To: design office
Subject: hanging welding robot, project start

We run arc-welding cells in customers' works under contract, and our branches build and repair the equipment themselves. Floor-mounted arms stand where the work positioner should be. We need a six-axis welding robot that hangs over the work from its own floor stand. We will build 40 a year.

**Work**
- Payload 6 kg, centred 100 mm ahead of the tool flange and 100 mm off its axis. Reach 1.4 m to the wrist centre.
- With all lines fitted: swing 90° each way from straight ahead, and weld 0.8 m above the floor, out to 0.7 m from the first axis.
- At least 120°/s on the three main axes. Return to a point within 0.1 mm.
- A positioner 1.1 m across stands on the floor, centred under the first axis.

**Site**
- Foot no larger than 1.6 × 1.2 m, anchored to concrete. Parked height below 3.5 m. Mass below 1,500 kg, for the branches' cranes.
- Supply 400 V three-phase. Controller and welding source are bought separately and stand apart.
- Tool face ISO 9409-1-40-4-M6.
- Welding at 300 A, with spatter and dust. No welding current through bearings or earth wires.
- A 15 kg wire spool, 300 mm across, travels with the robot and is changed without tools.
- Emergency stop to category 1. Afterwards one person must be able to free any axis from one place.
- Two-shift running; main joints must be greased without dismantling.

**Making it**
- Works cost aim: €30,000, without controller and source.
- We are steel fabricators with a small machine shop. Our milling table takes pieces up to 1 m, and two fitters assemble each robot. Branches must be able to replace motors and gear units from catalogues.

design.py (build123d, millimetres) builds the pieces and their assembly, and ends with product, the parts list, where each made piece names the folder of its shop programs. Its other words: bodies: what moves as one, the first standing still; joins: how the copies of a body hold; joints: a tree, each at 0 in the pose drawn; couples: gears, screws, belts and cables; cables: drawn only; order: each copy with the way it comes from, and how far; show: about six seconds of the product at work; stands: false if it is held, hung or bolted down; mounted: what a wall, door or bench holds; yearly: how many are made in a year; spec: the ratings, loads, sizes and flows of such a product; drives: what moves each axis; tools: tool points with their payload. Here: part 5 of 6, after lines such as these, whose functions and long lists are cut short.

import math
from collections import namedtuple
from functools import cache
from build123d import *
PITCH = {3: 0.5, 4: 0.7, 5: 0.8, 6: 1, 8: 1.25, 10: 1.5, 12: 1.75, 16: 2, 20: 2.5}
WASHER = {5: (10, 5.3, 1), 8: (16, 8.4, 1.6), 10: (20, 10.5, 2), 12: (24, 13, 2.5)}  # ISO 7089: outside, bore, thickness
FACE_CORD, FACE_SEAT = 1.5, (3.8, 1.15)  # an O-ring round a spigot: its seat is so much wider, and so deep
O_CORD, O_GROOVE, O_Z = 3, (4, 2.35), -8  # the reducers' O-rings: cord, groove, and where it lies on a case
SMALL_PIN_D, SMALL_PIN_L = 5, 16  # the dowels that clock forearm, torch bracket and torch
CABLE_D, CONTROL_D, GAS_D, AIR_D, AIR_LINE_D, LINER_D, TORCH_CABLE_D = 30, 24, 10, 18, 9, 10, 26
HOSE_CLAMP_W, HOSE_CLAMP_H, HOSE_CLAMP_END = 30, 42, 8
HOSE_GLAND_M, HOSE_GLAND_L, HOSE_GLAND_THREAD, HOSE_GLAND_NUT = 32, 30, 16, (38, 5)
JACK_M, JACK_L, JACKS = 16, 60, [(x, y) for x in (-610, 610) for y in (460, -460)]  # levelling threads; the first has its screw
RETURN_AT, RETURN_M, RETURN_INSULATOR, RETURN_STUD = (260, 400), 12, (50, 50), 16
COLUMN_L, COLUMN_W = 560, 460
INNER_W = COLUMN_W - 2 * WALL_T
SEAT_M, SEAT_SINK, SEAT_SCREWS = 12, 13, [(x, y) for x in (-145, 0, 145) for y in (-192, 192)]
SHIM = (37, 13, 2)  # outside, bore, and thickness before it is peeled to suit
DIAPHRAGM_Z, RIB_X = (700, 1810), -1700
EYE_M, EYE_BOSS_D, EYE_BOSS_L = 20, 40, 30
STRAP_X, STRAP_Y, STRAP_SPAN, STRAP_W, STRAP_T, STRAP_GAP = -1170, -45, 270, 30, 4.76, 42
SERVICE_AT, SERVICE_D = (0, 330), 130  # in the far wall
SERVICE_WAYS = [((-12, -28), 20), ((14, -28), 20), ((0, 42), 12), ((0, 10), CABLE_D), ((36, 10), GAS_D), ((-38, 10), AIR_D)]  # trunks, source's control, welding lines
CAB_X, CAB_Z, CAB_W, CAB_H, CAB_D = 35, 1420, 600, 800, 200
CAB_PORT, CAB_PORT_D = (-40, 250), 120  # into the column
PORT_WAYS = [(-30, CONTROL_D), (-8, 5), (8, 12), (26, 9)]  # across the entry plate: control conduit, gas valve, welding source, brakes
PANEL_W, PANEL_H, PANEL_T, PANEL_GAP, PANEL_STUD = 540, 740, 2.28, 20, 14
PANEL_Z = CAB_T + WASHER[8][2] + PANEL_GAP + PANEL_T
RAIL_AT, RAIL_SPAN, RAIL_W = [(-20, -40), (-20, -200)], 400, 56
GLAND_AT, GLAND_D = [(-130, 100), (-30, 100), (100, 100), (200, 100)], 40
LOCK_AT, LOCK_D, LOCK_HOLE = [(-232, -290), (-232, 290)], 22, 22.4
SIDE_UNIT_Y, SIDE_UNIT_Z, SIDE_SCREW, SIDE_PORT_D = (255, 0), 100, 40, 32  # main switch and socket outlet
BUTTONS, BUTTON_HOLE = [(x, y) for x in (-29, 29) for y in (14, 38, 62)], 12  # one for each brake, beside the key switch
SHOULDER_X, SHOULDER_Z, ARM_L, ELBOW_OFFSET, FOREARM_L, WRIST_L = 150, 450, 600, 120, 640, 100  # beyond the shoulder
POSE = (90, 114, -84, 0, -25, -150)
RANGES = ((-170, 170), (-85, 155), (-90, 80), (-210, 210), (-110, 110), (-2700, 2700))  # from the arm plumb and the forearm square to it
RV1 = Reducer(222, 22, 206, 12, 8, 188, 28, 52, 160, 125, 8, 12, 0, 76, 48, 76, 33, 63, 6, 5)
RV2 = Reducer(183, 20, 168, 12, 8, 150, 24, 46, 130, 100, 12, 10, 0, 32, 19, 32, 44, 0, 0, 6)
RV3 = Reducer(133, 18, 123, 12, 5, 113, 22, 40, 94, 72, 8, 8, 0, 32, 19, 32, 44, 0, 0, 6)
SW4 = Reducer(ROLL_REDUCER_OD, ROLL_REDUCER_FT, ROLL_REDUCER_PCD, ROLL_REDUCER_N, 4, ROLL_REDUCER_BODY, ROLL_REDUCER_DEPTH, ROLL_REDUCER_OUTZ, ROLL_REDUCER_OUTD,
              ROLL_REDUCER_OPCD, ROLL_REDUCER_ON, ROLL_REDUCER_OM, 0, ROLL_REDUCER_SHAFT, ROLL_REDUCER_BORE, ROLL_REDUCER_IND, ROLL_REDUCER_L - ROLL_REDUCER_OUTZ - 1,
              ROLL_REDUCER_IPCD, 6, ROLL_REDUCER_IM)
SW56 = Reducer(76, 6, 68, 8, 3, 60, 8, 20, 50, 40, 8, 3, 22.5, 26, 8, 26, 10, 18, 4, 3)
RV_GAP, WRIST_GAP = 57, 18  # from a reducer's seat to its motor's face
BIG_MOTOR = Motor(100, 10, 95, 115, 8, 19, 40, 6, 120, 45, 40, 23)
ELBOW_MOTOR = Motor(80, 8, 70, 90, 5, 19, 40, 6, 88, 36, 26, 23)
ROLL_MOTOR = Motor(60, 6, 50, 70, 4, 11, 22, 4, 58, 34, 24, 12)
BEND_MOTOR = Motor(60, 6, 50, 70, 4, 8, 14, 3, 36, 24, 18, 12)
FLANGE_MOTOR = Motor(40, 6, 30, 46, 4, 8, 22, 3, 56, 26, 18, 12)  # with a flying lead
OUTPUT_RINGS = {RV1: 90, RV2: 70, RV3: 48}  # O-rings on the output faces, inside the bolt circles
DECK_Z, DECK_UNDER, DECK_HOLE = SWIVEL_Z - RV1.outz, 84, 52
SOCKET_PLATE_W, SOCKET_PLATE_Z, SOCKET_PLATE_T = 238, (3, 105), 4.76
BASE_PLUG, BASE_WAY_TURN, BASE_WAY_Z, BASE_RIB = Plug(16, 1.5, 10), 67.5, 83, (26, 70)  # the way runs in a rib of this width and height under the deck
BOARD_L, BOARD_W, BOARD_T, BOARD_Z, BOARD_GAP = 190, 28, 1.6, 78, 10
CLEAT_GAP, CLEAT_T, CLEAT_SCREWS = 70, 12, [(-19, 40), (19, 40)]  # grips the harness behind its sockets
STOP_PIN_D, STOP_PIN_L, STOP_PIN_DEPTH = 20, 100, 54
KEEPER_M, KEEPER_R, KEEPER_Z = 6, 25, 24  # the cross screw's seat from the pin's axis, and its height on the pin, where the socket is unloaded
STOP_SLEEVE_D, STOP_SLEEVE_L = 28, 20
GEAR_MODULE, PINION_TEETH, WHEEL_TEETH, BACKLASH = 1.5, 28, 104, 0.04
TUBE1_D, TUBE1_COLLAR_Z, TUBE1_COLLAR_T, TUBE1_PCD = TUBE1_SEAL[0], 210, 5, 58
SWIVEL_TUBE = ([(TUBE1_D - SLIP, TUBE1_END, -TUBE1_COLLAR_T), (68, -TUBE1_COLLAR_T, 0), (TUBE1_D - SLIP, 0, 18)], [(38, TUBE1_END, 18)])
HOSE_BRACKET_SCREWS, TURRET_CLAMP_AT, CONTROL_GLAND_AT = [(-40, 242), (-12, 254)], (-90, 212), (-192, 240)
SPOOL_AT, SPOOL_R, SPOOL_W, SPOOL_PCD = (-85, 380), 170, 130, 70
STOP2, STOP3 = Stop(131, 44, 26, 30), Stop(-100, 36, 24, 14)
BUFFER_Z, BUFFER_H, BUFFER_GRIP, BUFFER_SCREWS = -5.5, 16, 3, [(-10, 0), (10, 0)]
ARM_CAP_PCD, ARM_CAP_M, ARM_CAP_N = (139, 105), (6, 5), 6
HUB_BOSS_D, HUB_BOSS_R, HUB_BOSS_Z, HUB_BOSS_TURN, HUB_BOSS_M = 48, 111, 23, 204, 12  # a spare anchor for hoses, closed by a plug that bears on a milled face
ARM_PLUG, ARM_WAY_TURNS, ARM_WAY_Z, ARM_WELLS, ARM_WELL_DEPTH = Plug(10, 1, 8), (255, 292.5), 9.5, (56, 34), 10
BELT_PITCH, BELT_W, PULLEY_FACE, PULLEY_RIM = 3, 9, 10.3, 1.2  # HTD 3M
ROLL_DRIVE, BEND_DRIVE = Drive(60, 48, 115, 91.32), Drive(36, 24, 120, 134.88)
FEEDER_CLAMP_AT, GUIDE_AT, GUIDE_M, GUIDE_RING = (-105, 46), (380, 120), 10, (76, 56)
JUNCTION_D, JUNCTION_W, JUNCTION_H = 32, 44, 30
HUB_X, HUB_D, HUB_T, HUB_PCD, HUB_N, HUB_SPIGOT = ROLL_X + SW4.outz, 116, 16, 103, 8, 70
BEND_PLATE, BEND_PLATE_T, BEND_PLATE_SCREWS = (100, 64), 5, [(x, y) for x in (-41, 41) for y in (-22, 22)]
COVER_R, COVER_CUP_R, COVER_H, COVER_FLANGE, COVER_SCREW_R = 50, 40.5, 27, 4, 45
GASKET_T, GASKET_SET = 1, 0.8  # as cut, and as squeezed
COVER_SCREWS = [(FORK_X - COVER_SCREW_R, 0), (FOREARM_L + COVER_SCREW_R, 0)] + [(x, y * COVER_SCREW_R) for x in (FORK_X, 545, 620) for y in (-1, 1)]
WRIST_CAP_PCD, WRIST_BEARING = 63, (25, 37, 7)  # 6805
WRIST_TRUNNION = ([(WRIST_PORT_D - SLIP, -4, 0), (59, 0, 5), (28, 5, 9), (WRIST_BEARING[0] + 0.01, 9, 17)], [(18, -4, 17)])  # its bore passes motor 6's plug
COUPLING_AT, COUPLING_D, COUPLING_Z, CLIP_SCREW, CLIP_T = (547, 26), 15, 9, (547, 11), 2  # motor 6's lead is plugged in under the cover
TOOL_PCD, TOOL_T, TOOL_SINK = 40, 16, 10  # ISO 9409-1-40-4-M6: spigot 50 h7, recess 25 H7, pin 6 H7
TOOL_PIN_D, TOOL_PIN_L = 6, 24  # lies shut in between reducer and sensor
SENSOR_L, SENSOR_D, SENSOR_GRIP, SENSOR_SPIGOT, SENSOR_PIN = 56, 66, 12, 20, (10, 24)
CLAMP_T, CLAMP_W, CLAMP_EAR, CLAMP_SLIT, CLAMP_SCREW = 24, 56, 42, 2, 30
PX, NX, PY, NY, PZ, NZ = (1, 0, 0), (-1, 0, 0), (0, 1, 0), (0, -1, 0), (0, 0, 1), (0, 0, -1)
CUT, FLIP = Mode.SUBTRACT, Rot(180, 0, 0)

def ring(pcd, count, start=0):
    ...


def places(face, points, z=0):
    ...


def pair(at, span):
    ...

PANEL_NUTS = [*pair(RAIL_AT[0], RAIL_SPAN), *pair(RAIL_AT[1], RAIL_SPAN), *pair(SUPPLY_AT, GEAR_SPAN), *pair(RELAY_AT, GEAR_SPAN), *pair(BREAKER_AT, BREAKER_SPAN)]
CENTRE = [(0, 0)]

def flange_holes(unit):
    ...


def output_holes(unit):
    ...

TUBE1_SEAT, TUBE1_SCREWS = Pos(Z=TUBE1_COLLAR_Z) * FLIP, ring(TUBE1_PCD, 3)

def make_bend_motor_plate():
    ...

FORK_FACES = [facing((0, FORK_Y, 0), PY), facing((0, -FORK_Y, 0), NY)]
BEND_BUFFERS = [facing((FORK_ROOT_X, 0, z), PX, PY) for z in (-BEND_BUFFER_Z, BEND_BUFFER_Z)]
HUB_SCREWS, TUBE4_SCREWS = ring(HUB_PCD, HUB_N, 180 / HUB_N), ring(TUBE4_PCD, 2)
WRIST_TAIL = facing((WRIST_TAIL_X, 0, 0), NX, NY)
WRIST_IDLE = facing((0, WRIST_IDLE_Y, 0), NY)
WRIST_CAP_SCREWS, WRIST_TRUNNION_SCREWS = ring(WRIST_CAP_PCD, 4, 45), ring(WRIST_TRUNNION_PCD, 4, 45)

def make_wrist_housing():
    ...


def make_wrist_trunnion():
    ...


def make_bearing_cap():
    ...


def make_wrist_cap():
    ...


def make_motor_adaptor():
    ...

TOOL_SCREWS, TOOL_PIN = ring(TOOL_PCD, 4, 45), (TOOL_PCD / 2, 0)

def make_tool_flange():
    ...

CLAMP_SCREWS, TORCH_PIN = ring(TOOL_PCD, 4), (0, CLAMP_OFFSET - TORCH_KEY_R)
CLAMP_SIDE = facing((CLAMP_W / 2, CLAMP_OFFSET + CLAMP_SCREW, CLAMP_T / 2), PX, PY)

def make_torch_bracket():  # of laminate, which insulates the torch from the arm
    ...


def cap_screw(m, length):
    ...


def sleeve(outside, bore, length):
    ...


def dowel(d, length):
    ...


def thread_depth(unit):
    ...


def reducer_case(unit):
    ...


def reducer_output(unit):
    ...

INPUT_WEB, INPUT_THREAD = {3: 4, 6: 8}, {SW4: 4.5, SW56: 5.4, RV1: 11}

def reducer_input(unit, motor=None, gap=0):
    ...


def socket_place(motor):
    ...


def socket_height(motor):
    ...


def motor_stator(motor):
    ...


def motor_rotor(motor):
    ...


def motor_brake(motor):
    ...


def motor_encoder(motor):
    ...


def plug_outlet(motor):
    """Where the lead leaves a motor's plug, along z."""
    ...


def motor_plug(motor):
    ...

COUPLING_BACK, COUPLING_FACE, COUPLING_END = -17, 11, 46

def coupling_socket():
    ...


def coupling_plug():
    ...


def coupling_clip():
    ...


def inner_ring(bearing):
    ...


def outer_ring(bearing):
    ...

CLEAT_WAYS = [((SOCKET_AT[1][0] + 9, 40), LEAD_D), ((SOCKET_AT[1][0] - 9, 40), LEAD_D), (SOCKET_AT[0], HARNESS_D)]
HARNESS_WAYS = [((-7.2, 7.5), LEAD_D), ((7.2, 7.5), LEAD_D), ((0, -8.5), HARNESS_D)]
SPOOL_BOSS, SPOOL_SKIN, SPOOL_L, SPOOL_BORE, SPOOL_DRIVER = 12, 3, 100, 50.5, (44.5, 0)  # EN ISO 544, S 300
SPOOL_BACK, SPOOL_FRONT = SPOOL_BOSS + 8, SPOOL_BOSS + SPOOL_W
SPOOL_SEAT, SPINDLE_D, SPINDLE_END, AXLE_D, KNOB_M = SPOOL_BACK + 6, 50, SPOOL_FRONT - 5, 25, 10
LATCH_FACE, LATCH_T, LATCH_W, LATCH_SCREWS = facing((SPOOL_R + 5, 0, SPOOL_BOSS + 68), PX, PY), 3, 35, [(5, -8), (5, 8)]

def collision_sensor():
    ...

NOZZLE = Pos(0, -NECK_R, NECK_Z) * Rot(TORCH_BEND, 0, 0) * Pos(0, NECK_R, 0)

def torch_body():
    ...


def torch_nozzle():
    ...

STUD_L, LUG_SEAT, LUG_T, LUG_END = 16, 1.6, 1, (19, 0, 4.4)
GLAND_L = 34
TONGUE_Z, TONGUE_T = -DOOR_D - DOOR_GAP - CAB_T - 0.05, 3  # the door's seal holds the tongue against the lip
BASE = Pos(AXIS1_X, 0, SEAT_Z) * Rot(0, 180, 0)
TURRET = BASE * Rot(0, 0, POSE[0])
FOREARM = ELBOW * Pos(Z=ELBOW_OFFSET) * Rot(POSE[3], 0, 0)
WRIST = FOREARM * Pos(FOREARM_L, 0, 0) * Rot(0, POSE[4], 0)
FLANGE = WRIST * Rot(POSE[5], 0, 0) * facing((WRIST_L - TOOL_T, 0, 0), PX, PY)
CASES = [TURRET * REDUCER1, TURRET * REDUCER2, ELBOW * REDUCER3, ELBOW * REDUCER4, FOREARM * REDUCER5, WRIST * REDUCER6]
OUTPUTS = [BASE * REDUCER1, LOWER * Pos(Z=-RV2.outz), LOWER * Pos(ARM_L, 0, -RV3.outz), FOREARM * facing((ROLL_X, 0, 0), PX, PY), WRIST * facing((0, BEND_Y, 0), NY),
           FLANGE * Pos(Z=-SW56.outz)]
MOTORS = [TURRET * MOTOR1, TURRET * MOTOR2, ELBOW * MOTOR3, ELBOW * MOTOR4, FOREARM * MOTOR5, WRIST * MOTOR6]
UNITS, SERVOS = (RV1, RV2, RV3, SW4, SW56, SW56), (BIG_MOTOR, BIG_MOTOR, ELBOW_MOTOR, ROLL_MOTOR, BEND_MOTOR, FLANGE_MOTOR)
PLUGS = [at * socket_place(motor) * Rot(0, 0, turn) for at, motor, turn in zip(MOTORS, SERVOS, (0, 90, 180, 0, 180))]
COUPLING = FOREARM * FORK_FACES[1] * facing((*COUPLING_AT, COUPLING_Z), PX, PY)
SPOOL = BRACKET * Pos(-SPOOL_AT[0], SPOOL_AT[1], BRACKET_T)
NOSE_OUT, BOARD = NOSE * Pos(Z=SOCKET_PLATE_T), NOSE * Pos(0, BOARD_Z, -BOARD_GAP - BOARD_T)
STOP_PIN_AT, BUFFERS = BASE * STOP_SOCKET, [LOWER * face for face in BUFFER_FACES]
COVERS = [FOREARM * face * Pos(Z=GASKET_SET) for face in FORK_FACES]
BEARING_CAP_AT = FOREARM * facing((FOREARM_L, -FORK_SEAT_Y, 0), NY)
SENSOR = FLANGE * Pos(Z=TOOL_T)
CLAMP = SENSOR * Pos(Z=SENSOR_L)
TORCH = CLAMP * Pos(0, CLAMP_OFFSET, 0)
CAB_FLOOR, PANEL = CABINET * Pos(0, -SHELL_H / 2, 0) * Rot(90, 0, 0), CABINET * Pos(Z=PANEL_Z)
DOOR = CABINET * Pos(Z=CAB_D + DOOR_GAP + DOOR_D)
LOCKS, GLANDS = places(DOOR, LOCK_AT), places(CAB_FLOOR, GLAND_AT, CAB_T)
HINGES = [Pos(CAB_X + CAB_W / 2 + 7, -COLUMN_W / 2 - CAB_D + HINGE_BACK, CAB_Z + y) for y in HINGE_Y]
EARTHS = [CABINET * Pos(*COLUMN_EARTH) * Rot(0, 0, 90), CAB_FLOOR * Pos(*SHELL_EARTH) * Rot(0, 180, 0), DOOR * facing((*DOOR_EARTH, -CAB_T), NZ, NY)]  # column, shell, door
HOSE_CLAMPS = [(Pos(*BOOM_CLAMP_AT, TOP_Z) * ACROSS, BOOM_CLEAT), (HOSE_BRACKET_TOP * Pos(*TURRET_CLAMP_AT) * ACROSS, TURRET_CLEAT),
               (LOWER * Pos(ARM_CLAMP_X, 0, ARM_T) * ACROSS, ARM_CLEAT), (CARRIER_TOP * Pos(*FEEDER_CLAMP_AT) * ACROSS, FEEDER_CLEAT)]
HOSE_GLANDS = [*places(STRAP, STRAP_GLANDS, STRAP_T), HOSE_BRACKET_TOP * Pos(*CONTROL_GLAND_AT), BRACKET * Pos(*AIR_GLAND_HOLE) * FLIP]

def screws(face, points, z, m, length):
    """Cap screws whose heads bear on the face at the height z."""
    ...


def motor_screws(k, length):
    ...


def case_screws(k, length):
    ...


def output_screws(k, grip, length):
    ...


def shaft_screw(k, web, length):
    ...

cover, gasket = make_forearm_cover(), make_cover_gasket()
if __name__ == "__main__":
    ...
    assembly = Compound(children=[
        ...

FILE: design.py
        MOTORS[4] * motor_encoder(BEND_MOTOR),  # Bend encoder-1
        *motor_screws(4, 10),  # Bend motor screw
        MOTORS[4] * make_bend_motor_plate(),  # Bend motor plate-1
        *screws(MOTORS[4], BEND_PLATE_SCREWS, BEND_PLATE_T, 4, 12),  # Bend plate screw
        *[at * Pos(Z=-GASKET_SET) * gasket for at in COVERS],  # Cover gasket
        *[at * cover for at in COVERS],  # Forearm cover
        *[screw for at in COVERS for screw in screws(at, COVER_SCREWS, COVER_FLANGE, 4, 12)],  # Forearm cover screw

        WRIST * make_wrist_housing(),  # Wrist housing-1
        WRIST * WRIST_IDLE * make_wrist_trunnion(),  # Wrist trunnion-1
        *screws(WRIST * WRIST_IDLE, WRIST_TRUNNION_SCREWS, 5, 3, 10),  # Wrist trunnion screw
        WRIST * WRIST_IDLE * Pos(Z=9) * inner_ring(WRIST_BEARING),  # Wrist bearing inner ring-1
        WRIST * WRIST_IDLE * Pos(Z=9) * outer_ring(WRIST_BEARING),  # Wrist bearing outer ring-1
        WRIST * WRIST_IDLE * Pos(Z=-4) * sleeve(WRIST_TRUNNION[1][0][0] + 0.4, 15, 22),  # Wrist grommet-1
        BEARING_CAP_AT * make_bearing_cap(),  # Bearing cap-1
        *screws(BEARING_CAP_AT, flange_holes(SW56), SW56.ft, 3, 14),  # Bearing cap screw
        WRIST * WRIST_TAIL * make_wrist_cap(),  # Wrist cap-1
        *screws(WRIST * WRIST_TAIL, WRIST_CAP_SCREWS, 3, 3, 8),  # Wrist cap screw
        MOTORS[5] * make_motor_adaptor(),  # Motor adaptor-1
        MOTORS[5] * motor_stator(FLANGE_MOTOR),  # Flange stator-1
        MOTORS[5] * motor_rotor(FLANGE_MOTOR),  # Flange rotor-1
        MOTORS[5] * motor_brake(FLANGE_MOTOR),  # Flange brake-1
        MOTORS[5] * motor_encoder(FLANGE_MOTOR),  # Flange encoder-1
        *motor_screws(5, 14),  # Flange motor screw
        CASES[5] * reducer_case(SW56),  # Flange reducer case-1
        OUTPUTS[5] * reducer_output(SW56),  # Flange reducer output-1
        CASES[5] * reducer_input(SW56, FLANGE_MOTOR, WRIST_GAP),  # Flange reducer input-1
        *case_screws(5, 30),  # Flange case screw
        *output_screws(5, TOOL_T - TOOL_SINK, 12),  # Flange output screw
        shaft_screw(5, INPUT_WEB[3], 10),  # Flange shaft screw-1
        *[at * motor_plug(BIG_MOTOR) for at in PLUGS[:3]],  # Large motor plug
        *[at * motor_plug(ROLL_MOTOR) for at in PLUGS[3:5]],  # Small motor plug
        COUPLING * coupling_socket(),  # Wrist lead socket-1
        COUPLING * Pos(Z=COUPLING_FACE) * coupling_plug(),  # Wrist motor plug-1
        COUPLING * coupling_clip(),  # Coupling clip-1
        *screws(FOREARM * FORK_FACES[1], [CLIP_SCREW], CLIP_T, 4, 8),  # Clip screw
        FLANGE * make_tool_flange(),  # Tool flange-1
        SENSOR * collision_sensor(),  # Collision sensor-1
        FLANGE * Pos(*TOOL_PIN) * dowel(TOOL_PIN_D, TOOL_PIN_L),  # Sensor dowel-1
        CLAMP * Pos(*SENSOR_PIN, -SMALL_PIN_L / 2) * dowel(SMALL_PIN_D, SMALL_PIN_L),  # Bracket dowel-1
        *screws(SENSOR, TOOL_SCREWS, SENSOR_GRIP, 6, 25),  # Sensor screw
        CLAMP * make_torch_bracket(),  # Torch bracket-1
        CLAMP * Pos(*TORCH_PIN, CLAMP_T + 6 - SMALL_PIN_L) * dowel(SMALL_PIN_D, SMALL_PIN_L),  # Torch dowel-1
        *[at * sleeve(*WASHER[5]) for at in places(CLAMP, CLAMP_SCREWS, CLAMP_T)],  # Torch bracket washer
        *screws(CLAMP, CLAMP_SCREWS, CLAMP_T + WASHER[5][2], 5, 35),  # Torch bracket screw
        CLAMP * CLAMP_SIDE * cap_screw(6, 50),  # Torch clamp screw-1
        TORCH * torch_body(),  # Torch-1
        TORCH * NOZZLE * torch_nozzle(),  # Torch nozzle-1
    ])


# ================================================================ product
BLUE, DARK, PALE, GREY, BLACK = "#06419a paint", "#2b2a2f paint", "#c4b7a4 paint", "#c3c3bd paint", "#17161a paint"
S235, DC01, A356, AL, C45 = "mild steel S235", "steel DC01", "aluminium A356", "aluminium 6061-T6", "steel C45"  # the foundry delivers A356 in temper T6
MADE = {
    (S235, BLUE): ["Base plate", "Far wall", "Near wall", "Upright plate", "Rear plate", "Throat plate", "Back plate", "Top plate", "Boom plate", "Tip cap", "Diaphragm",
                   "Knee diaphragm", "Boom rib", "Rear rib", "Robot pad", "Gusset", "Hose bar", "Eye boss"],
    (S235, BLACK): ["Cable strap", "Post foot", "Post tube", "Post head", "Spool bracket", "Hose bracket"],
    (S235, DARK): ["Connector plate", "Cable guard", "Seat plate"],
    (DC01, GREY): ["Cabinet shell", "Cabinet roof", "Cabinet floor", "Cabinet door"],
    ("galvanised steel DX51D", "zinc steel"): ["Mounting panel"],
    ("pine", "pine"): ["Bearer"],
    ("cast iron", DARK): ["Robot base"],
    (A356, DARK): ["Turret"],
    (A356, PALE): ["Lower arm", "Elbow housing", "Forearm", "Wrist housing"],
    (AL, BLACK): ["Outer cheek", "Feeder carrier"],
    (AL, "aluminium"): ["Elbow cap", "Forearm hub", "Roll motor plate", "Bend motor plate", "Bearing cap", "Wrist cap", "Motor adaptor"],
    ("phenolic laminate", "#5a3a22 plastic"): ["Torch bracket"],
    (C45, "blackened steel"): ["Stop dog", "Swivel stop pin", "Shoulder trunnion", "Wrist trunnion", "Swivel tube"],
    ("alloy steel 42CrMo4", "steel"): ["Pinion", "Centre gear", "Tool flange"],
    ("acetal (POM)", "white plastic"): ["Roll tube", "Feeder insulator"],
    ("PA12", PALE): ["Elbow cover", "Forearm cover"],
    ("rubber NBR", "black rubber"): ["Cover gasket", "Elbow gasket"],
    ("FR4", "green"): ["Brake board"],
}
pieces = {name: {"folder": name.lower().replace(" ", "_"), "material": material, "finish": finish} for (material, finish), names in MADE.items() for name in names}

# Name: thread, length, count. Class 12.9 in the reducers, on washers of 300 HV at the outputs of shoulder and elbow, and 8.8 elsewhere;
# on the arm and on the seat plate all are set with threadlocker.
SCREWS = {
    "Valve screw": (6, 12, 2), "Strap screw": (8, 55, 2), "Tongue screw": (6, 8, 2), "Cabinet screw": (8, 16, 4), "Switchgear screw": (4, 8, len(PANEL_NUTS)),
    "Side unit screw": (5, 12, 4), "Post screw": (8, 20, 4), "Station screw": (4, 12, 4), "Return screw": (RETURN_M, 25, 1),
    "Pad screw": (JACK_M, 30, 1), "Seat screw": (SEAT_M, 35, len(SEAT_SCREWS)), "Stop pin screw": (KEEPER_M, 30, 1),
    "Hose clamp screw": (6, 50, 2 * len(HOSE_CLAMPS)), "Hose bracket screw": (8, 25, len(HOSE_BRACKET_SCREWS)),
    "Foot screw": (16, 50, 4), "Connector plate screw": (5, 12, 4), "Socket screw": (4, 8, 8), "Board screw": (3, 6, 3), "Cleat screw": (4, 18, 2),
    "Guard screw": (6, 16, 3), "Buffer screw": (4, 10, len(BUFFERS) * len(BUFFER_SCREWS)),
    "Bend buffer screw": (4, 10, len(BEND_BUFFERS) * len(BUFFER_SCREWS)),
    "Swivel tube screw": (4, 12, len(TUBE1_SCREWS)), "Roll tube screw": (3, 8, len(TUBE4_SCREWS)),
    "Swivel case screw": (8, 40, RV1.n), "Swivel output screw": (12, 30, RV1.on), "Centre gear screw": (5, 20, RV1.inn), "Swivel motor screw": (8, 20, 4),
    "Dog screw": (8, 40, 2),
    "Shoulder case screw": (8, 40, RV2.n), "Shoulder output screw": (10, 35, RV2.on), "Shoulder motor screw": (8, 20, 4), "Shoulder shaft screw": (6, 20, 1),
    "Trunnion screw": (6, 16, ARM_CAP_N),
    "Cheek screw": (10, 40, 6), "Conduit screw": (5, 14, 4), "Bracket screw": (8, 25, 4), "Spool hub screw": (8, 25, 4),
    "Elbow case screw": (5, 30, RV3.n), "Elbow output screw": (8, 30, RV3.on), "Elbow motor screw": (5, 18, 4), "Elbow shaft screw": (6, 20, 1),
    "Elbow cap screw": (5, 16, ARM_CAP_N),
    "Roll case screw": (4, 20, SW4.n), "Roll output screw": (4, 16, SW4.on), "Roll pulley screw": (3, 10, SW4.inn), "Roll shaft screw": (4, 10, 1),
    "Roll motor screw": (4, 12, 4), "Roll plate screw": (4, 14, 4),
    "Elbow cover screw": (4, 12, 4), "Feeder screw": (6, 25, 4), "Forearm screw": (5, 25, HUB_N),
    "Bend case screw": (3, 14, SW56.n), "Bend output screw": (3, 14, SW56.on), "Bend pulley screw": (3, 10, SW56.inn), "Bend shaft screw": (3, 8, 1),
    "Bend motor screw": (4, 10, 4), "Bend plate screw": (4, 12, 4),
    "Forearm cover screw": (4, 12, 2 * len(COVER_SCREWS)), "Wrist trunnion screw": (3, 10, 4), "Bearing cap screw": (3, 14, SW56.n), "Wrist cap screw": (3, 8, 4),
    "Flange motor screw": (4, 14, 4), "Flange case screw": (3, 30, SW56.n), "Flange output screw": (3, 12, SW56.on), "Flange shaft screw": (3, 10, 1),
    "Sensor screw": (6, 25, 4), "Torch bracket screw": (5, 35, 4), "Torch clamp screw": (6, 50, 1), "Clip screw": (4, 8, 1), "Latch screw": (3, 8, 2),
}
pieces |= {name: {"bought": f"ISO4762 M{m}x{length}"} for name, (m, length, _) in SCREWS.items()}
for name in ("Foot screw", "Dog screw", "Return screw", "Pad screw", "Latch screw"):
    pieces[name]["finish"] = "zinc steel"
COUNTS = {name: count for name, (*_, count) in SCREWS.items()}
COUNTS |= {"Standoff": 3, "Button cap": len(BUTTONS), "Panel nut": len(PANEL_NUTS), "Shoulder output washer": RV2.on, "Elbow output washer": RV3.on,
           "Seat shim": len(SEAT_SCREWS), "Duct trim": 3}
COUNTS |= dict.fromkeys(["Panel spacer", "Cabinet washer", "Gland", "Gland nut", "Foot washer", "Insulating bush", "Torch bracket washer", "Feeder washer", "Carrier screw",
                         "Hose gland nut"], 4)
COUNTS |= dict.fromkeys(
    ["Bearer", "Diaphragm", "Gusset", "Eye boss", "Lifting eye", "Strap spacer", "Hinge pin half", "Hinge socket half", "Hinge clip", "Lock body", "Lock insert",
     "Lock nut", "Lock tongue", "Terminal rail", "Side grommet", "Foot dowel", "Base socket", "Base plug", "Shoulder buffer", "Elbow buffer", "Bend buffer", "Cover gasket",
     "Forearm cover", "Cleat standoff", "Return lug", "Control gland", "Air gland", "Arm grease plug"], 2)


def every(*names):
    """All copies of these pieces; a name with a number is that copy."""
    return [copy for name in names for copy in ([name] if name[-1].isdigit() else [f"{name}-{k + 1}" for k in range(COUNTS.get(name, 1))])]


def spot(at, point=(0, 0, 0)):
    return [round(v, 3) for v in (at * Pos(*point)).position]


def way(at, direction=PZ):
    return [round(v, 6) for v in ((at * Pos(*direction)).position - at.position).normalized()]


def threads(face, points, d, depth, pitch=None, male=False):
    return [{"male": male, "d": d, "pitch": pitch or PITCH[d], "from": spot(face, (x, y, 0)), "to": spot(face, (x, y, -depth))} for x, y in points]


def bought(name, material, finish, grams, thread=None, **more):
    return {"bought": name, "material": material, "finish": finish, "grams": grams} | ({"threads": thread} if thread else {}) | more


AXES = ("Swivel", "Shoulder", "Elbow", "Roll", "Bend", "Flange")
GREASED = AXES[:3]  # their motors face a room full of grease
RATIOS = (32.54, 141, 126, 50, 50, 50)
REDUCER_NAMES = ("hollow cycloidal reducer 50C, 32.54 to 1, 490 N m, bore 48", "cycloidal reducer 60N, 141 to 1, 600 N m", "cycloidal reducer 25N, 126 to 1, 245 N m",
                 "strain wave reducer, hollow unit 25, 50 to 1, 39 N m, bore 29",
                 "strain wave reducer, flat hollow-shaft unit 20, its input on two sealed ball bearings, 50 to 1, 17 N m", "strain wave reducer, flat unit 20, 50 to 1, 17 N m")
REDUCER_GRAMS = ((7200, 6000, 1400), (4300, 4200, 400), (1850, 1650, 300), (1428, 420, 200), (350, 230, 100), (320, 210, 90))
MOTOR_NAMES = [f"AC servo motor {size}, 3000 rpm rated and 5000 at most, with 24 V brake and absolute encoder" for size in
               ("100 frame with oil seal, 1.5 kW, 4.77 N m", "100 frame with oil seal, 1.5 kW, 4.77 N m", "80 frame with oil seal, 750 W, 2.39 N m",
                "60 frame, 200 W, 0.64 N m", "flat 60 frame, 100 W, 0.32 N m", "40 frame, 100 W, 0.32 N m")]
MOTOR_GRAMS = ((3700, 1300, 1200, 300), (3700, 1300, 1200, 300), (1600, 600, 750, 150), (580, 200, 450, 80), (380, 130, 270, 60), (330, 90, 200, 50))
for k, (axis, unit, motor) in enumerate(zip(AXES, UNITS, SERVOS)):
    case, output, shaft = REDUCER_GRAMS[k]
    pieces[f"{axis} reducer case"] = bought(REDUCER_NAMES[k], "alloy steel", "blackened steel", case)
    pieces[f"{axis} reducer output"] = bought(REDUCER_NAMES[k], "alloy steel", "steel", output,
        threads(Pos(Z=unit.outz), output_holes(unit), unit.om, thread_depth(unit)))
    pieces[f"{axis} reducer input"] = bought(REDUCER_NAMES[k], "alloy steel", "steel", shaft,
                                             unit.inn and threads(Pos(Z=-unit.inz) * FLIP, ring(unit.ipcd, unit.inn), unit.im, INPUT_THREAD[unit]))
    stator, rotor, brake, encoder = MOTOR_GRAMS[k]
    socket = threads(socket_place(motor) * Pos(Z=socket_height(motor)), CENTRE, motor.socket, socket_height(motor), 1, True)
    pieces[f"{axis} stator"] = bought(MOTOR_NAMES[k], "aluminium, steel and copper", BLACK if k else "#b9b7a6 paint", stator)
    pieces[f"{axis} rotor"] = bought(MOTOR_NAMES[k], "steel and magnets", "steel", rotor, threads(Pos(Z=motor.reach), CENTRE, motor.end, 2.5 * motor.end))
    pieces[f"{axis} brake"] = bought(MOTOR_NAMES[k], "steel", BLACK if k else "#8f5a45 paint", brake)
    pieces[f"{axis} encoder"] = bought(MOTOR_NAMES[k], "aluminium", "#8f5a45 paint" if k != 1 else BLACK, encoder, motor is not FLANGE_MOTOR and socket)
    if axis in GREASED:
        pieces[f"{axis} motor seal"] = bought(MOTOR_NAMES[k], "rubber NBR", "black rubber", 8)
for axis, unit in zip(AXES, (RV1, RV2, RV3)):
    pieces[f"{axis} O-ring"] = {"bought": f"ORING {unit.body - 2 * O_GROOVE[1]:g}x{O_CORD}"}
    pieces[f"{axis} output O-ring"] = {"bought": f"ORING {OUTPUT_RINGS[unit]}x{O_CORD}"}
for name, spigot in (("Swivel tube", TUBE1_D), ("Large motor", BIG_MOTOR.spigot), ("Elbow motor", ELBOW_MOTOR.spigot)):
    pieces[f"{name} O-ring"] = {"bought": f"ORING {spigot}x{FACE_CORD}"}
for axis, drive, grams in (("Roll", ROLL_DRIVE, (55, 50)), ("Bend", BEND_DRIVE, (22, 12))):
    pieces[f"{axis} belt"] = bought(f"timing belt HTD 3M, 9 wide, endless, {drive.belt * BELT_PITCH} long", "rubber", "black rubber", 7, flexible=True)
    pieces[f"{axis} reducer pulley"] = bought(f"timing pulley HTD 3M, {drive.big} teeth, flange mount", "aluminium 6061", "aluminium", grams[0])
    pieces[f"{axis} motor pulley"] = bought(f"timing pulley HTD 3M, {drive.small} teeth, without flanges, D bore", "aluminium 6061", "aluminium", grams[1])
for name, motor, rating, grams in (("Large", BIG_MOTOR, "30 A 630 V", 120), ("Small", ROLL_MOTOR, "8 A 250 V", 30), ("Wrist", FLANGE_MOTOR, "8 A 250 V", 20)):
    pieces[f"{name} motor plug"] = bought(f"keyed hybrid servo plug M{motor.socket}, {rating}, with brake pair and screened encoder insert", "zinc", "nickel", grams,
                                          threads(FLIP, CENTRE, motor.socket, socket_height(motor), 1))
fine = lambda d, height: threads(Pos(Z=height), CENTRE, d, height, 1.5)
LOCK, HINGE = "quarter-turn cabinet lock 22, double bit, with friction spring", "weld-on hinge 12 x 60 with grooved through pin"
STATION_NAME = "operator station with two-channel emergency stop, 2 NC, reset button, spring-return key switch and six sunk push buttons, 1 NO"
SPOOL_NAME = "braked hub for a 300 mm wire spool, with back plate"
TORCH_NAME = "robot MIG torch 350 A, swan neck 35 degrees, keyed"
HEAVY = "heavy connector size 10B with locking lever: two power modules, 6 x 40 A or 16 x 16 A 500 V, a screened signal module of 20 contacts, and earth"
pieces |= {
    "Hose eye": bought("eye bolt M8 x 60", "forged steel C15E", "zinc steel", 65, threads(Pos(), CENTRE, 8, 60, male=True)),
    "Hose eye nut": {"bought": "ISO4032 M8"},
    "Lifting eye": bought("eye bolt M20, grade 8, 2000 kg across its shank", "forged alloy steel", "blackened steel", 420, threads(Pos(), CENTRE, EYE_M, EYE_BOSS_L, male=True)),
    "Gas valve": bought("shielding gas solenoid valve 24 V 6 W with flow switch", "brass", "#d5d0c4 plastic", 600),
    "Strap spacer": bought(f"spacer sleeve 16 x 8.4 x {STRAP_GAP}", "steel", "blackened steel", 48),
    "Panel spacer": bought(f"hexagon standoff M8 x {PANEL_GAP}, male and female", "steel", "zinc steel", 23,
                           threads(Pos(), CENTRE, 8, PANEL_STUD, male=True) + threads(Pos(Z=PANEL_GAP), CENTRE, 8, 16)),
    "Cabinet washer": {"bought": "ISO7089 M8"}, "Hinge clip": {"bought": "DIN6799 6"},
    "Levelling screw": bought(f"set screw ISO 4026 M{JACK_M} x {JACK_L}", "steel", "steel", 80, threads(Pos(), CENTRE, JACK_M, JACK_L, male=True)),
    "Levelling pad": bought(f"square washer DIN 436 for M{JACK_M}", "steel", "zinc steel", 88),
    "Return insulator": bought(f"standoff insulator 50 x 50, 1500 V, stud and insert M{RETURN_M}", "glass-filled polyester", "#7a2a20 plastic", 170,
                               threads(Pos(), CENTRE, RETURN_M, RETURN_STUD, male=True) + threads(Pos(Z=RETURN_INSULATOR[1]), CENTRE, RETURN_M, 18)),
    "Return lug": bought(f"tube cable lug 70 mm2, M{RETURN_M}", "copper, tinned", "tin", 55), "Return washer": {"bought": f"ISO7089 M{RETURN_M}"},
    "Hose binding": bought("spiral wrap 25 x 1, 170 long", "HDPE", "#dcdcd8 plastic", 18, flexible=True),
    "Work clamp": bought("screw-type welding work clamp 500 A, for 70 mm2", "brass", "brass", 1100),
    "Seat shim": bought(f"laminated peel shim {SHIM[0]} x {SHIM[1]} x {SHIM[2]}, layers of 0.05", "stainless steel 304", "steel", 15),
    "Duct trim": bought("edge trim for 10 plate, 820 long", "rubber EPDM", "black rubber", 55),
    **{f"{name} gland": bought(f"strain relief gland M{HOSE_GLAND_M} x 1.5 for {line}", "PA6", "black plastic", 25, threads(Pos(), CENTRE, HOSE_GLAND_M, HOSE_GLAND_THREAD, 1.5, True))
       for name, line in (("Control", f"conduit {CONTROL_D}"), ("Air", f"hose {AIR_D}"))},
    "Hose gland nut": bought(f"lock nut M{HOSE_GLAND_M} x 1.5", "brass", "nickel", 14, fine(HOSE_GLAND_M, HOSE_GLAND_NUT[1])),
    **{f"{name} clamp": bought(f"split hose clamp with rubber inserts, for lines of {', '.join(str(d) for _, d in cleat.ways)}", "PA6", "black plastic", grams)
       for name, (_, cleat), grams in zip(("Boom", "Turret", "Arm", "Feeder"), HOSE_CLAMPS, (50, 65, 85, 100))},
    "Cable guide": bought(f"plastic-coated cable guide ring, eye {GUIDE_RING[1]}, stud M{GUIDE_M}", "steel", "black plastic", 130, threads(Pos(), CENTRE, GUIDE_M, 9, male=True)),
    "Carrier screw": {"bought": "ISO10642 M6x20"}, "Feeder washer": bought("large or penny washer ISO7093 M6, 18 x 1.6, zinc steel", "mild steel", "zinc steel", 2.8),
    "Hinge pin half": bought(HINGE, "mild steel S235", GREY, 40), "Hinge socket half": bought(HINGE, "mild steel S235", GREY, 28),
    "Lock body": bought(LOCK, "zinc", "#3a3c3c plastic", 55, threads(Pos(), CENTRE, LOCK_D, 18, 1.5, True)),
    "Lock insert": bought(LOCK, "zinc", "chrome", 20, threads(Pos(Z=TONGUE_Z - TONGUE_T) * FLIP, CENTRE, 6, TONGUE_T + 7)),
    "Lock nut": bought("lock nut M22 x 1.5", "steel", "zinc steel", 10, fine(LOCK_D, 5)),
    "Lock tongue": bought("cam tongue for a quarter-turn lock, square 8", "steel", "zinc steel", 26),
    "Terminal rail": bought("rail 35 x 7.5 with 32 terminals 4 mm2, 32 A 800 V, and earth terminals", "PA6", "#8d9096 plastic", 750),
    "Power supply": bought("enclosed power supply 230 V to 24 V 150 W, fused", "aluminium", "aluminium", 600),
    "Circuit breakers": bought("circuit breakers on a rail: 3-pole 20 A, 4-pole 16 A with 30 mA residual-current trip, 1-pole 2 A, 400 V", "PA6", "#d5d0c4 plastic", 1000),
    "Panel nut": {"bought": "CLINCH M4"}, "Earth nut": {"bought": "ISO7040 M6"}, "Earth washer": {"bought": "ISO7089 M8"},
    "Earth stud": bought("weld stud M6 x 16, ISO 13918 PT, steel 4.8, copper plated", "mild steel S235", "copper", 3,
                         threads(Pos(Z=STUD_L), CENTRE, 6, STUD_L - 2, male=True)),
    "Earth lug": bought("crimp ring terminal M6, 4-6 mm2", "copper, tinned", "tin", 2),
    "Door seal": bought("self-adhesive edge seal, EPDM foam 8 x 3 on a hard rubber carrier", "foam", "black rubber", 100),
    "Safety relay": bought("two-channel safety relay 24 V with delayed contacts, and contactor pair 25 A with auxiliary contacts", "PA6", "#d8b820 plastic", 900),
    "Main switch": bought("enclosed main switch 3-pole 32 A 400 V", "PC", "#5c5e63 plastic", 450, threads(FLIP, pair((0, 0), 2 * SIDE_SCREW), 5, 13)),
    "Socket outlet": bought("CEE wall socket 16 A 400 V with lid", "PA6", "#cdb4ae plastic", 400, threads(FLIP, pair((0, 0), 2 * SIDE_SCREW), 5, 13)),
    "Gland": bought("conduit gland M40 x 1.5", "PA6", "#9a9c9e plastic", 45, threads(Pos(), CENTRE, GLAND_D, 12, 1.5, True)),
    "Gland nut": bought("gland lock nut M40 x 1.5", "PA6", "#9a9c9e plastic", 8, fine(GLAND_D, 6)),
    "Stop station": bought(STATION_NAME, "PC", "#9c8f92 plastic", 480), "Stop button": bought(STATION_NAME, "PC", "#b3201c plastic", 30),
    "Foot dowel": {"bought": "ISO2338 12x30"}, "Cheek dowel": {"bought": "ISO2338 12x30"},
    "Sensor dowel": {"bought": f"ISO2338 {TOOL_PIN_D}x{TOOL_PIN_L}"}, **{f"{name} dowel": {"bought": f"ISO2338 {SMALL_PIN_D}x{SMALL_PIN_L}"} for name in ("Hub", "Bracket", "Torch")},
    "Shoulder output washer": {"bought": "ISO7089 M10"}, "Elbow output washer": {"bought": "ISO7089 M8"}, "Torch bracket washer": {"bought": "ISO7089 M5"},
    "Foot washer": {"bought": "ISO7089 M16"},
    "Base socket": bought(HEAVY, "aluminium", "#6f7378 paint", 190), "Base plug": bought(HEAVY, "aluminium", "#6f7378 paint", 240),
    "Encoder battery": bought("panel battery holder M20 with lithium cell AA 3.6 V", "PA6", "black plastic", 35, threads(Pos(), CENTRE, 20, 8, 1.5, True)),
    "Standoff": bought(f"hexagon standoff M3 x {BOARD_GAP}, male and female", "brass", "brass", 2,
                       threads(Pos(), CENTRE, 3, 4, male=True) + threads(Pos(Z=BOARD_GAP), CENTRE, 3, 6)),
    "Cleat standoff": bought(f"hexagon standoff M4 x {CLEAT_GAP}, male and female", "steel", "zinc steel", 22,
                             threads(Pos(), CENTRE, 4, 4, male=True) + threads(Pos(Z=CLEAT_GAP), CENTRE, 4, 8)),
    "Cable cleat": bought("split cable clamp for three cables, strain relief with rubber inserts", "PA6", "black plastic", 45),
    "Swivel buffer": bought(f"polyurethane bush {STOP_SLEEVE_D} x {STOP_PIN_D} x {STOP_SLEEVE_L}, 95 Shore A", "polyurethane rubber", "#3a3630 rubber", 7),
    **{f"{axis} buffer": bought(f"polyurethane buffer block {stop.length} x {BUFFER_H} x {stop.buffer}, 95 Shore A, on a steel back", "polyurethane", "#3a3630 plastic", grams)
       for axis, stop, grams in (("Shoulder", STOP2, 35), ("Elbow", STOP3, 19), ("Bend", STOP3, 19))},
    "Swivel tube seal": bought("rotary shaft seal 45 x 62 x 8, type A, nbr", "rubber NBR", "black rubber", 25),
    **{name: bought(f"taper plug DIN 906 M{plug.m} x {plug.pitch}", "steel", "zinc steel", grams, threads(Pos(), CENTRE, plug.m, plug.length, plug.pitch, True))
       for name, plug, grams in (("Grease outlet plug", BASE_PLUG, 12), ("Arm grease plug", ARM_PLUG, 4))},
    "Hub plug": bought(f"flanged screw plug M{HUB_BOSS_M}", "PA6", "black plastic", 3, threads(Pos(), CENTRE, HUB_BOSS_M, 8, male=True)),
    "Belt window plug": bought("blind grommet for a 44 hole, 8 wall", "rubber NBR", "black rubber", 16),
    "Side grommet": bought("open grommet for a 32 hole, thin sheet", "rubber EPDM", "black rubber", 3),
    "Insulating bush": bought("flanged insulating bush for M6, glass-epoxy G10, collar 22 x 4", "FR4", "#b9c49a plastic", 3),
    "Service grommet": bought("split cable entry grommet with strain relief for a 130 hole, six lines", "rubber EPDM", "black rubber", 95),
    "Elbow grommet": bought("open grommet for a 44 hole", "rubber NBR", "black rubber", 12),
    "Port grommet": bought("split cable entry grommet IP54 for a 120 hole, four cables", "rubber EPDM", "black rubber", 85),
    "Panel grommet": bought("edge grommet for a 120 hole, thin sheet", "rubber EPDM", "black rubber", 18),
    "Slot trim": bought("edge trim for 10 plate, 380 long", "rubber EPDM", "black rubber", 25),
    "Outlet trim": bought("edge trim for 10 plate, 690 long", "rubber EPDM", "black rubber", 45),
    "Tip grommet": bought("open grommet for a 44 hole, 10 wall", "rubber NBR", "black rubber", 11),
    "Wrist grommet": bought("slit protective sleeve 18 x 15 x 22", "rubber NBR", "black rubber", 2),
    "Wrist lead socket": bought("keyed hybrid in-line servo coupling M12, 8 A 250 V", "zinc", "nickel", 22,
                                threads(Pos(Z=COUPLING_FACE) * FLIP, CENTRE, FLANGE_MOTOR.socket, socket_height(FLANGE_MOTOR), 1, True)),
    "Coupling clip": bought(f"P-clip {COUPLING_D} for M4", "PA6", "black plastic", 1),
    "Harness clamp": bought("split cable clamp insert 38, three cables", "rubber NBR", "black rubber", 16),
    "Button cap": bought(STATION_NAME, "PC", "black plastic", 1),
    "Pinion set screw": {"bought": "ISO4026 M6x8"},
    "Grease nipple": bought("grease nipple A M6", "steel", "zinc steel", 3, threads(Pos(), CENTRE, 6, 5.5, male=True)),
    "Cheek bearing inner ring": bought("ball bearing 6010-2RS, 50 x 80 x 16", "bearing steel", "steel", 90),
    "Cheek bearing outer ring": bought("ball bearing 6010-2RS, 50 x 80 x 16", "bearing steel", "steel", 170),
    "Wrist bearing inner ring": {"bought": "BEARING 6805"}, "Wrist bearing outer ring": {"bought": "BEARING 6805"},
    "Conduit elbow": bought("flanged conduit elbow NW36, 90 degrees", "PA6", "#cfcabb plastic", 120),
    "Spool tub": bought("tub of a 300 mm wire spool case, with two brass inserts", "PP", "#1b191f plastic", 550, threads(LATCH_FACE, LATCH_SCREWS, 3, 6)),
    "Spool latch": bought("spring catch of a wire spool case", "steel", "zinc steel", 25),
    "Spool hub": bought(SPOOL_NAME, "PP and steel", "#1b191f plastic", 1300,
                        threads(FLIP, ring(SPOOL_PCD, 4, 45), 8, 17) + threads(Pos(Z=SPOOL_FRONT - SPOOL_SKIN), CENTRE, KNOB_M, 20)),
    "Spool spindle": bought(SPOOL_NAME, "PA6", "#1b191f plastic", 230, threads(Pos(Z=SPINDLE_END), CENTRE, SPINDLE_D, 14, 2, True)),
    "Spool lid": bought("lid of a 300 mm wire spool case", "PC", "#7e7b74 plastic", 400),
    "Spool case knob": bought(f"star knob 56 with stud M{KNOB_M} x 20", "PA6 and steel", "black plastic", 45, threads(Pos(), CENTRE, KNOB_M, 20, male=True)),

    "Wire spool": bought("welding wire 1.2 mm on a D300 spool, 15 kg", "coppered steel", "copper", 15000),
    "Spool nut": bought("spool hub nut M50 x 2", "PA6", "black plastic", 22, threads(Pos(Z=9), CENTRE, 50, 9, 2)),
    "Harness junction": bought("harness junction M32, keyed plug for four servo leads", "aluminium", "#2b2a2f paint", 150,
                               threads(Pos(), CENTRE, JUNCTION_D, 14, 1.5, True)),
    "Junction nut": bought("lock nut M32 x 1.5", "brass", "nickel", 14, fine(JUNCTION_D, 5)),
    "Wire feeder": bought("four-roll robot wire feeder 42 V 100 W", "aluminium", BLACK, 4500),
    "Collision sensor": bought("torch collision sensor 24 V, ISO 9409-1-40-4-M6", "aluminium", BLACK, 650, threads(Pos(Z=SENSOR_L), CLAMP_SCREWS, 5, 12)),
    "Torch": bought(TORCH_NAME, "brass", "black plastic", 850), "Torch nozzle": bought(TORCH_NAME, "copper", "copper", 110),
}


def servo(axis):
    return [f"{axis} {part}" for part in ("stator", "brake", "encoder")] + ([f"{axis} motor seal"] if axis in GREASED else [])


def reducer(axis):
    return [f"{axis} reducer {part}" for part in ("case", "output", "input")]


bodies = {
    "frame": every("Base plate"),
    "turret": every("Turret", "Swivel tube", "Swivel tube O-ring", "Swivel tube screw", "Large motor O-ring-1", "Large motor O-ring-2", "Harness clamp",
                    "Swivel reducer case", "Swivel O-ring", "Swivel case screw", *servo("Swivel"), "Swivel motor screw", "Stop dog", "Dog screw", "Grease nipple-1",
                    "Grease nipple-2", "Shoulder reducer case", "Shoulder O-ring", "Shoulder case screw", *servo("Shoulder"), "Shoulder motor screw", "Hose bracket",
                    "Hose bracket screw", "Turret clamp", "Hose clamp screw-3", "Hose clamp screw-4", "Control gland-2", "Air gland-2", "Hose gland nut-3", "Hose gland nut-4",
                    "Cheek bearing outer ring", "Outer cheek", "Cheek dowel", "Cheek screw", "Conduit elbow", "Conduit screw", "Spool bracket", "Bracket screw",
                    "Spool hub", "Spool tub", "Spool lid", "Spool latch", "Latch screw", "Spool case knob", "Spool hub screw", "Large motor plug-1", "Large motor plug-2"),
    "lower arm": every("Lower arm", "Shoulder reducer output", "Shoulder output screw", "Shoulder trunnion", "Trunnion screw", "Cheek bearing inner ring",
                       "Elbow reducer output", "Elbow output screw", "Elbow cap", "Elbow cap screw", "Elbow grommet", "Shoulder buffer", "Elbow buffer", "Buffer screw",
                       "Shoulder output O-ring", "Shoulder output washer", "Elbow output O-ring", "Elbow output washer", "Hub plug", "Arm grease plug", "Arm clamp",
                       "Hose clamp screw-5", "Hose clamp screw-6"),
    "elbow housing": every("Elbow housing", "Elbow reducer case", "Elbow O-ring", "Elbow case screw", *servo("Elbow"), "Elbow motor screw", "Belt window plug",
                           "Elbow motor O-ring", "Grease nipple-3", "Roll reducer case", "Roll case screw", "Roll belt", *servo("Roll"),
                           "Roll motor screw", "Roll motor plate", "Roll plate screw", "Elbow gasket", "Elbow cover", "Elbow cover screw", "Harness junction",
                           "Junction nut", "Wire feeder", "Feeder insulator", "Insulating bush", "Feeder screw", "Large motor plug-3", "Small motor plug-1", "Feeder washer",
                           "Feeder carrier", "Carrier screw", "Cable guide", "Feeder clamp", "Hose clamp screw-7", "Hose clamp screw-8"),
    "forearm": every("Forearm", "Roll reducer output", "Roll output screw", "Forearm hub", "Roll tube", "Roll tube screw", "Forearm screw", "Bend reducer case",
                     "Bend case screw", "Bend belt", *servo("Bend"), "Bend motor screw", "Bend motor plate", "Bend plate screw", "Cover gasket", "Forearm cover",
                     "Forearm cover screw", "Wrist bearing outer ring", "Bearing cap", "Bearing cap screw", "Small motor plug-2", "Hub dowel", "Wrist lead socket",
                     "Wrist motor plug", "Coupling clip", "Clip screw", "Bend buffer", "Bend buffer screw"),
    "wrist": every("Wrist housing", "Bend reducer output", "Bend output screw", "Wrist trunnion", "Wrist trunnion screw", "Wrist bearing inner ring", "Wrist cap",
                   "Wrist cap screw", "Motor adaptor", *servo("Flange"), "Flange motor screw", "Flange reducer case", "Flange case screw", "Wrist grommet"),
    "flange": every("Tool flange", "Flange reducer output", "Flange output screw", "Collision sensor", "Sensor screw", "Torch bracket", "Torch bracket screw",
                    "Torch clamp screw", "Torch", "Torch nozzle", "Sensor dowel", "Bracket dowel", "Torch dowel", "Torch bracket washer"),
    "spool": every("Spool spindle", "Wire spool", "Spool nut"),
    "swivel input": every("Swivel reducer input", "Centre gear", "Centre gear screw"),
    "swivel rotor": every("Swivel rotor", "Pinion", "Pinion set screw"),
    "shoulder rotor": every("Shoulder rotor", "Shoulder reducer input", "Shoulder shaft screw"),
    "elbow rotor": every("Elbow rotor", "Elbow reducer input", "Elbow shaft screw"),
    "roll input": every("Roll reducer input", "Roll reducer pulley", "Roll pulley screw"),
    "roll rotor": every("Roll rotor", "Roll motor pulley", "Roll shaft screw"),
    "bend input": every("Bend reducer input", "Bend reducer pulley", "Bend pulley screw"),
    "bend rotor": every("Bend rotor", "Bend motor pulley", "Bend shaft screw"),
    "flange rotor": every("Flange rotor", "Flange reducer input", "Flange shaft screw"),
    "door": every("Cabinet door", "Door seal", "Earth stud-3", "Earth washer-3", "Earth lug-3", "Earth nut-3", "Hinge socket half", "Lock body", "Lock nut"),
    "lower lock": ["Lock insert-1", "Lock tongue-1", "Tongue screw-1"],
    "upper lock": ["Lock insert-2", "Lock tongue-2", "Tongue screw-2"],
}

LINKS = ("frame", "turret", "lower arm", "elbow housing", "forearm", "wrist", "flange")
PIVOTS = ((CASES[0], NZ), (CASES[1], NZ), (CASES[2], NZ), (CASES[3], PZ), (WRIST, PY), (CASES[5], PZ))
# The ranges are the bare arm's. With the welding lines fitted, the controller keeps the arm off the column and off the loops under the boom (axis 1 within
# 110 degrees each way, axis 2 forward of plumb), the forearm off the base, and the torch's cable from winding up
# (axes 4 and 6 together from -210 to 90)
# It also keeps the wrist's acceleration under 2 g, so that the forearm stays within the 258 N m of reducer 4's bearing.
hinge = lambda name, on, moves, at, axis: {"name": name, "type": "hinge", "on": on, "moves": moves, "at": spot(at), "axis": axis}
joints = [hinge(axis.lower(), LINKS[k], LINKS[k + 1], PIVOTS[k][0], way(*PIVOTS[k])) | {"range": [end - POSE[k] for end in RANGES[k]]} for k, axis in enumerate(AXES)]
CARRIERS = ("turret", "turret", "elbow housing", "elbow housing", "forearm", "wrist")
joints += [hinge(f"{axis.lower()} rotor", CARRIERS[k], f"{axis.lower()} rotor", MOTORS[k], way(*PIVOTS[k])) for k, axis in enumerate(AXES)]
joints += [hinge(f"{AXES[k].lower()} input", CARRIERS[k], f"{AXES[k].lower()} input", CASES[k], way(*PIVOTS[k])) for k in (0, 3, 4)]
joints += [hinge(name, "door", name, LOCKS[k], way(DOOR)) | {"range": [0, 90], "holds_by": [f"Lock insert-{k + 1}", f"Lock body-{k + 1}"]}
           for k, name in enumerate(("lower lock", "upper lock"))]
joints += [hinge("door", "frame", "door", HINGES[0], [0, 0, 1]) | {"range": [0, 205], "after": {"lower lock": 90, "upper lock": 90}, "holds_by": "hand"}]
joints += [hinge("spool", "turret", "spool", SPOOL, way(SPOOL)) | {"holds_by": ["Spool spindle-1", "Spool hub-1"]}]

# An input turns against its case by the ratio; axes 1 and 3 carry their cases, and a strain wave unit reverses.
TURNS = (-RATIOS[0], RATIOS[1], -RATIOS[2], -RATIOS[3], -RATIOS[4], -RATIOS[5])
couples = [{"follows": f"{axis.lower()} {'input' if k in (0, 3, 4) else 'rotor'}", "drive": axis.lower(), "ratio": TURNS[k],
            "between": [f"{axis} reducer input-1", f"{axis} reducer output-1"], "unit": True}
           for k, axis in enumerate(AXES)]
couples += [{"follows": "swivel rotor", "drive": "swivel input", "ratio": -WHEEL_TEETH / PINION_TEETH, "between": ["Pinion-1", "Centre gear-1"]}]
couples += [{"follows": f"{axis.lower()} rotor", "drive": f"{axis.lower()} input", "between": [f"{axis} motor pulley-1", f"{axis} reducer pulley-1"],
             "belt": f"{axis} belt-1"} for axis in ("Roll", "Bend")]

# Rated: motor torque x ratio x 0.8 (cycloidal) or 0.7 (strain wave); peak: what the reducer bears at start and stop.
RATINGS = ((460, 1225, 140), (535, 1500, 160), (240, 610, 170), (28, 82, 450), (16.5, 39, 375), (11, 33, 550))
drives = [{"joint": axis.lower(), "by": [f"{axis} stator-1", f"{axis} rotor-1"], "rated": rated, "peak": peak, "speed": speed, "brake": True}
          for axis, (rated, peak, speed) in zip(AXES, RATINGS)]

SKIN = every("Upright plate", "Rear plate", "Throat plate", "Back plate", "Top plate", "Boom plate", "Tip cap", "Robot pad")
WEBS = every("Diaphragm", "Knee diaphragm", "Boom rib", "Rear rib")
joins = [[plate, wall, "weld"] for plate in SKIN + WEBS for wall in ("Far wall-1", "Near wall-1")]  # MAG fillet welds throughout
joins += [[a, b, "weld"] for a, b in (
    *((plate, "Base plate-1") for plate in every("Far wall", "Near wall", "Upright plate", "Rear plate", "Gusset")), ("Gusset-1", "Near wall-1"),
    ("Gusset-2", "Far wall-1"),
    *((diaphragm, plate) for diaphragm in every("Diaphragm") for plate in ("Upright plate-1", "Rear plate-1")),
    *((rib, plate) for rib in every("Boom rib", "Rear rib") for plate in ("Robot pad-1", "Top plate-1")),
    ("Rear plate-1", "Back plate-1"), ("Back plate-1", "Top plate-1"), ("Top plate-1", "Tip cap-1"), ("Upright plate-1", "Throat plate-1"),
    ("Throat plate-1", "Boom plate-1"), ("Boom plate-1", "Rear rib-1"), ("Tip cap-1", "Robot pad-1"),
    *(("Knee diaphragm-1", plate) for plate in every("Throat plate", "Boom plate", "Top plate")),
    ("Hose bar-1", "Near wall-1"), ("Eye boss-1", "Tip cap-1"), ("Eye boss-2", "Back plate-1"), ("Post tube-1", "Post foot-1"), ("Post tube-1", "Post head-1"),
    ("Cabinet roof-1", "Cabinet shell-1"), ("Cabinet floor-1", "Cabinet shell-1"), *((half, "Cabinet shell-1") for half in every("Hinge pin half")),
    *((half, "Cabinet door-1") for half in every("Hinge socket half")))]
joins += [[a, b, "press"] for a, b in (
    ("Cheek bearing inner ring-1", "Shoulder trunnion-1"), ("Wrist bearing inner ring-1", "Wrist trunnion-1"), *((pin, "Seat plate-1") for pin in every("Foot dowel")),
    ("Cheek dowel-1", "Turret-1"), ("Swivel buffer-1", "Swivel stop pin-1"), ("Swivel tube seal-1", "Robot base-1"),
    ("Hub dowel-1", "Forearm hub-1"), ("Bracket dowel-1", "Torch bracket-1"), ("Torch dowel-1", "Torch bracket-1"),
    ("Harness clamp-1", "Swivel tube-1"), ("Wrist grommet-1", "Wrist trunnion-1"), *((part, "Mounting panel-1") for part in every("Panel nut")))]
joins += [[a, b, "snap"] for a, b in (
    ("Service grommet-1", "Far wall-1"), ("Slot trim-1", "Top plate-1"), ("Outlet trim-1", "Boom plate-1"), ("Tip grommet-1", "Tip cap-1"),
    ("Port grommet-1", "Near wall-1"), ("Panel grommet-1", "Mounting panel-1"), *zip(every("Duct trim"), every("Diaphragm", "Knee diaphragm")),
    ("Elbow grommet-1", "Elbow cap-1"), ("Belt window plug-1", "Elbow housing-1"), *((part, "Cabinet shell-1") for part in every("Side grommet")))]
joins += [[on, f"Earth stud-{k + 1}", "weld"] for k, on in enumerate(every("Near wall", "Cabinet floor", "Cabinet door"))]  # stud welds, masked when coating
joins += [["Torch-1", "Torch bracket-1", "clamp"], ["Wrist lead socket-1", "Coupling clip-1", "clamp"], ["Door seal-1", "Cabinet door-1", "glue"]]
joins += [[bearer, "Base plate-1", "rests"] for bearer in every("Bearer")]  # it is the plate that rests on the bearers


def cable(d, finish, *runs):
    """Each run is a body, a place and points in it; a point's fourth entry is the cable's heading there."""
    stops = [(body, Vector(spot(at, point[:3])), way(at, point[3]) if point[3:] else None) for body, at, *points in runs for point in points]
    through = []
    for k, (body, here, heading) in enumerate(stops):
        legs = [(stops[n + 1][1] - stops[n][1]).normalized() for n in (k - 1, k) if 0 <= n < len(stops) - 1]
        through.append([body, list(here), heading or list(sum(legs, Vector()).normalized())])
    return {"d": d, "finish": finish, "through": through}


def up_column(x, y):
    """Through the ducts of the upper diaphragm and the knee."""
    return "frame", WORLD, (x, y, DIAPHRAGM_Z[1] + 20, PZ), (x - 130, y, 2080), (-600, y, 2760), (-740, y, 2895), (-880, y, 2915)


def from_rail(k):
    """From the upper rail through one way of the cabinet's entry plate."""
    x = CAB_PORT[0] + PORT_WAYS[k][0]
    return "frame", PANEL, (x, RAIL_AT[0][1] + RAIL_W / 2, 25, PY), (x, CAB_PORT[1] - 90, 62, PY), (x, CAB_PORT[1], -PANEL_Z, NZ)


def to_rail(k):
    body, at, *points = from_rail(k)
    return body, at, *((*point, tuple(-v for v in heading)) for *point, heading in reversed(points))


def up_from_rail(k, y):
    return from_rail(k), up_column(CAB_X + CAB_PORT[0] + PORT_WAYS[k][0], y)


def from_floor(k, y):
    """Through one way of the service opening's entry plate, and the lower diaphragm."""
    (x, rise), d = SERVICE_WAYS[k]
    aside, z = 4 * (10 - rise), SERVICE_AT[1] + rise
    return ("frame", WORLD, (x + 260 - aside, 900, d / 2 + 1, NY), (x + 130 - aside / 2, 640, 70 + rise), (x + 20, 430, 235 + rise), (x, COLUMN_W / 2 + 20, z, NY),
            (x, INNER_W / 2 - 10, z, NY), (x, y, 520, PZ), (x, y, DIAPHRAGM_Z[0], PZ))


def in_clamp(k, line):
    """Through one way of a hose clamp, toward the feeder."""
    (at, cleat), body, hand = HOSE_CLAMPS[k], ("frame", "turret", "lower arm", "elbow housing")[k], (1, 1, -1, -1)[k]
    return body, at, *((cleat.ways[line][0], end * hand * (HOSE_CLAMP_W / 2 + 3), HOSE_CLAMP_H / 2, (0, hand, 0)) for end in (-1, 1))


def in_gland(k):
    """Through a hose gland, toward the feeder; only the last is entered by its nose."""
    ends = (-HOSE_GLAND_THREAD - 3, HOSE_GLAND_L + 3)
    return ("frame", "turret")[k // 2], HOSE_GLANDS[k], *(((0, 0, z, PZ) for z in ends) if k < 3 else ((0, 0, z, NZ) for z in ends[::-1]))


def round_swivel(k, radius, z, start, sweep):
    """A loose turn round axis 1 in the base, which winds and unwinds as the turret swings, and the way up through the swivel tube."""
    hand, at = math.copysign(1, sweep), HARNESS_WAYS[k][0]
    turn = [(radius, start + sweep * n / 6) for n in range(7)] + [(0.84 * radius, start + sweep + 27 * hand), (0.42 * radius, start + sweep + 45 * hand)]
    return (("frame", BASE, *((r * math.cos(math.radians(a)), r * math.sin(math.radians(a)), z) for r, a in turn)), ("frame", TURRET, (*at, DECK_UNDER + 6, PZ)),
            ("turret", TURRET, (*at, TUBE1_COLLAR_Z + SWIVEL_TUBE[0][-1][2], PZ)))


def round_bend():
    """One and a quarter turns round axis 5 under the forearm's cover, which wind and unwind as the wrist bends, and the way into the trunnion."""
    coil = [(27 + 0.6 * n, math.radians(90 - 45 * n), COUPLING_Z + 1.2 * n) for n in range(11)]
    return ("forearm", FOREARM * FORK_FACES[1] * Pos(FOREARM_L, 0), *((r * math.cos(a), r * math.sin(a), z) for r, a, z in coil), (20, -16, 17), (3, -8, 5), (0, 0, -16, NZ))


def from_gland(k):
    x = GLAND_AT[k][0] * 0.8
    return ("frame", PANEL, (x, RAIL_AT[1][1] - RAIL_W / 2, 25, NY)), ("frame", GLANDS[k], (0, 0, -15, PZ), (0, 0, GLAND_L + 5, PZ))


def to_plug(k, body, straight=6):
    return body, PLUGS[k] * plug_outlet(SERVOS[k]), (0, 0, straight, NZ), (0, 0, 0, NZ)


def through_cleat(k):
    at = CLEAT_WAYS[k][0]
    return "frame", NOSE_OUT, (*at, -18, NZ), (*at, -SOCKET_PLATE_T - CLEAT_GAP - CLEAT_T, NZ)


def to_earth(k, body):
    return body, EARTHS[k] * Pos(*LUG_END), (8, 0, 0, NX), (0, 0, 0, NX)
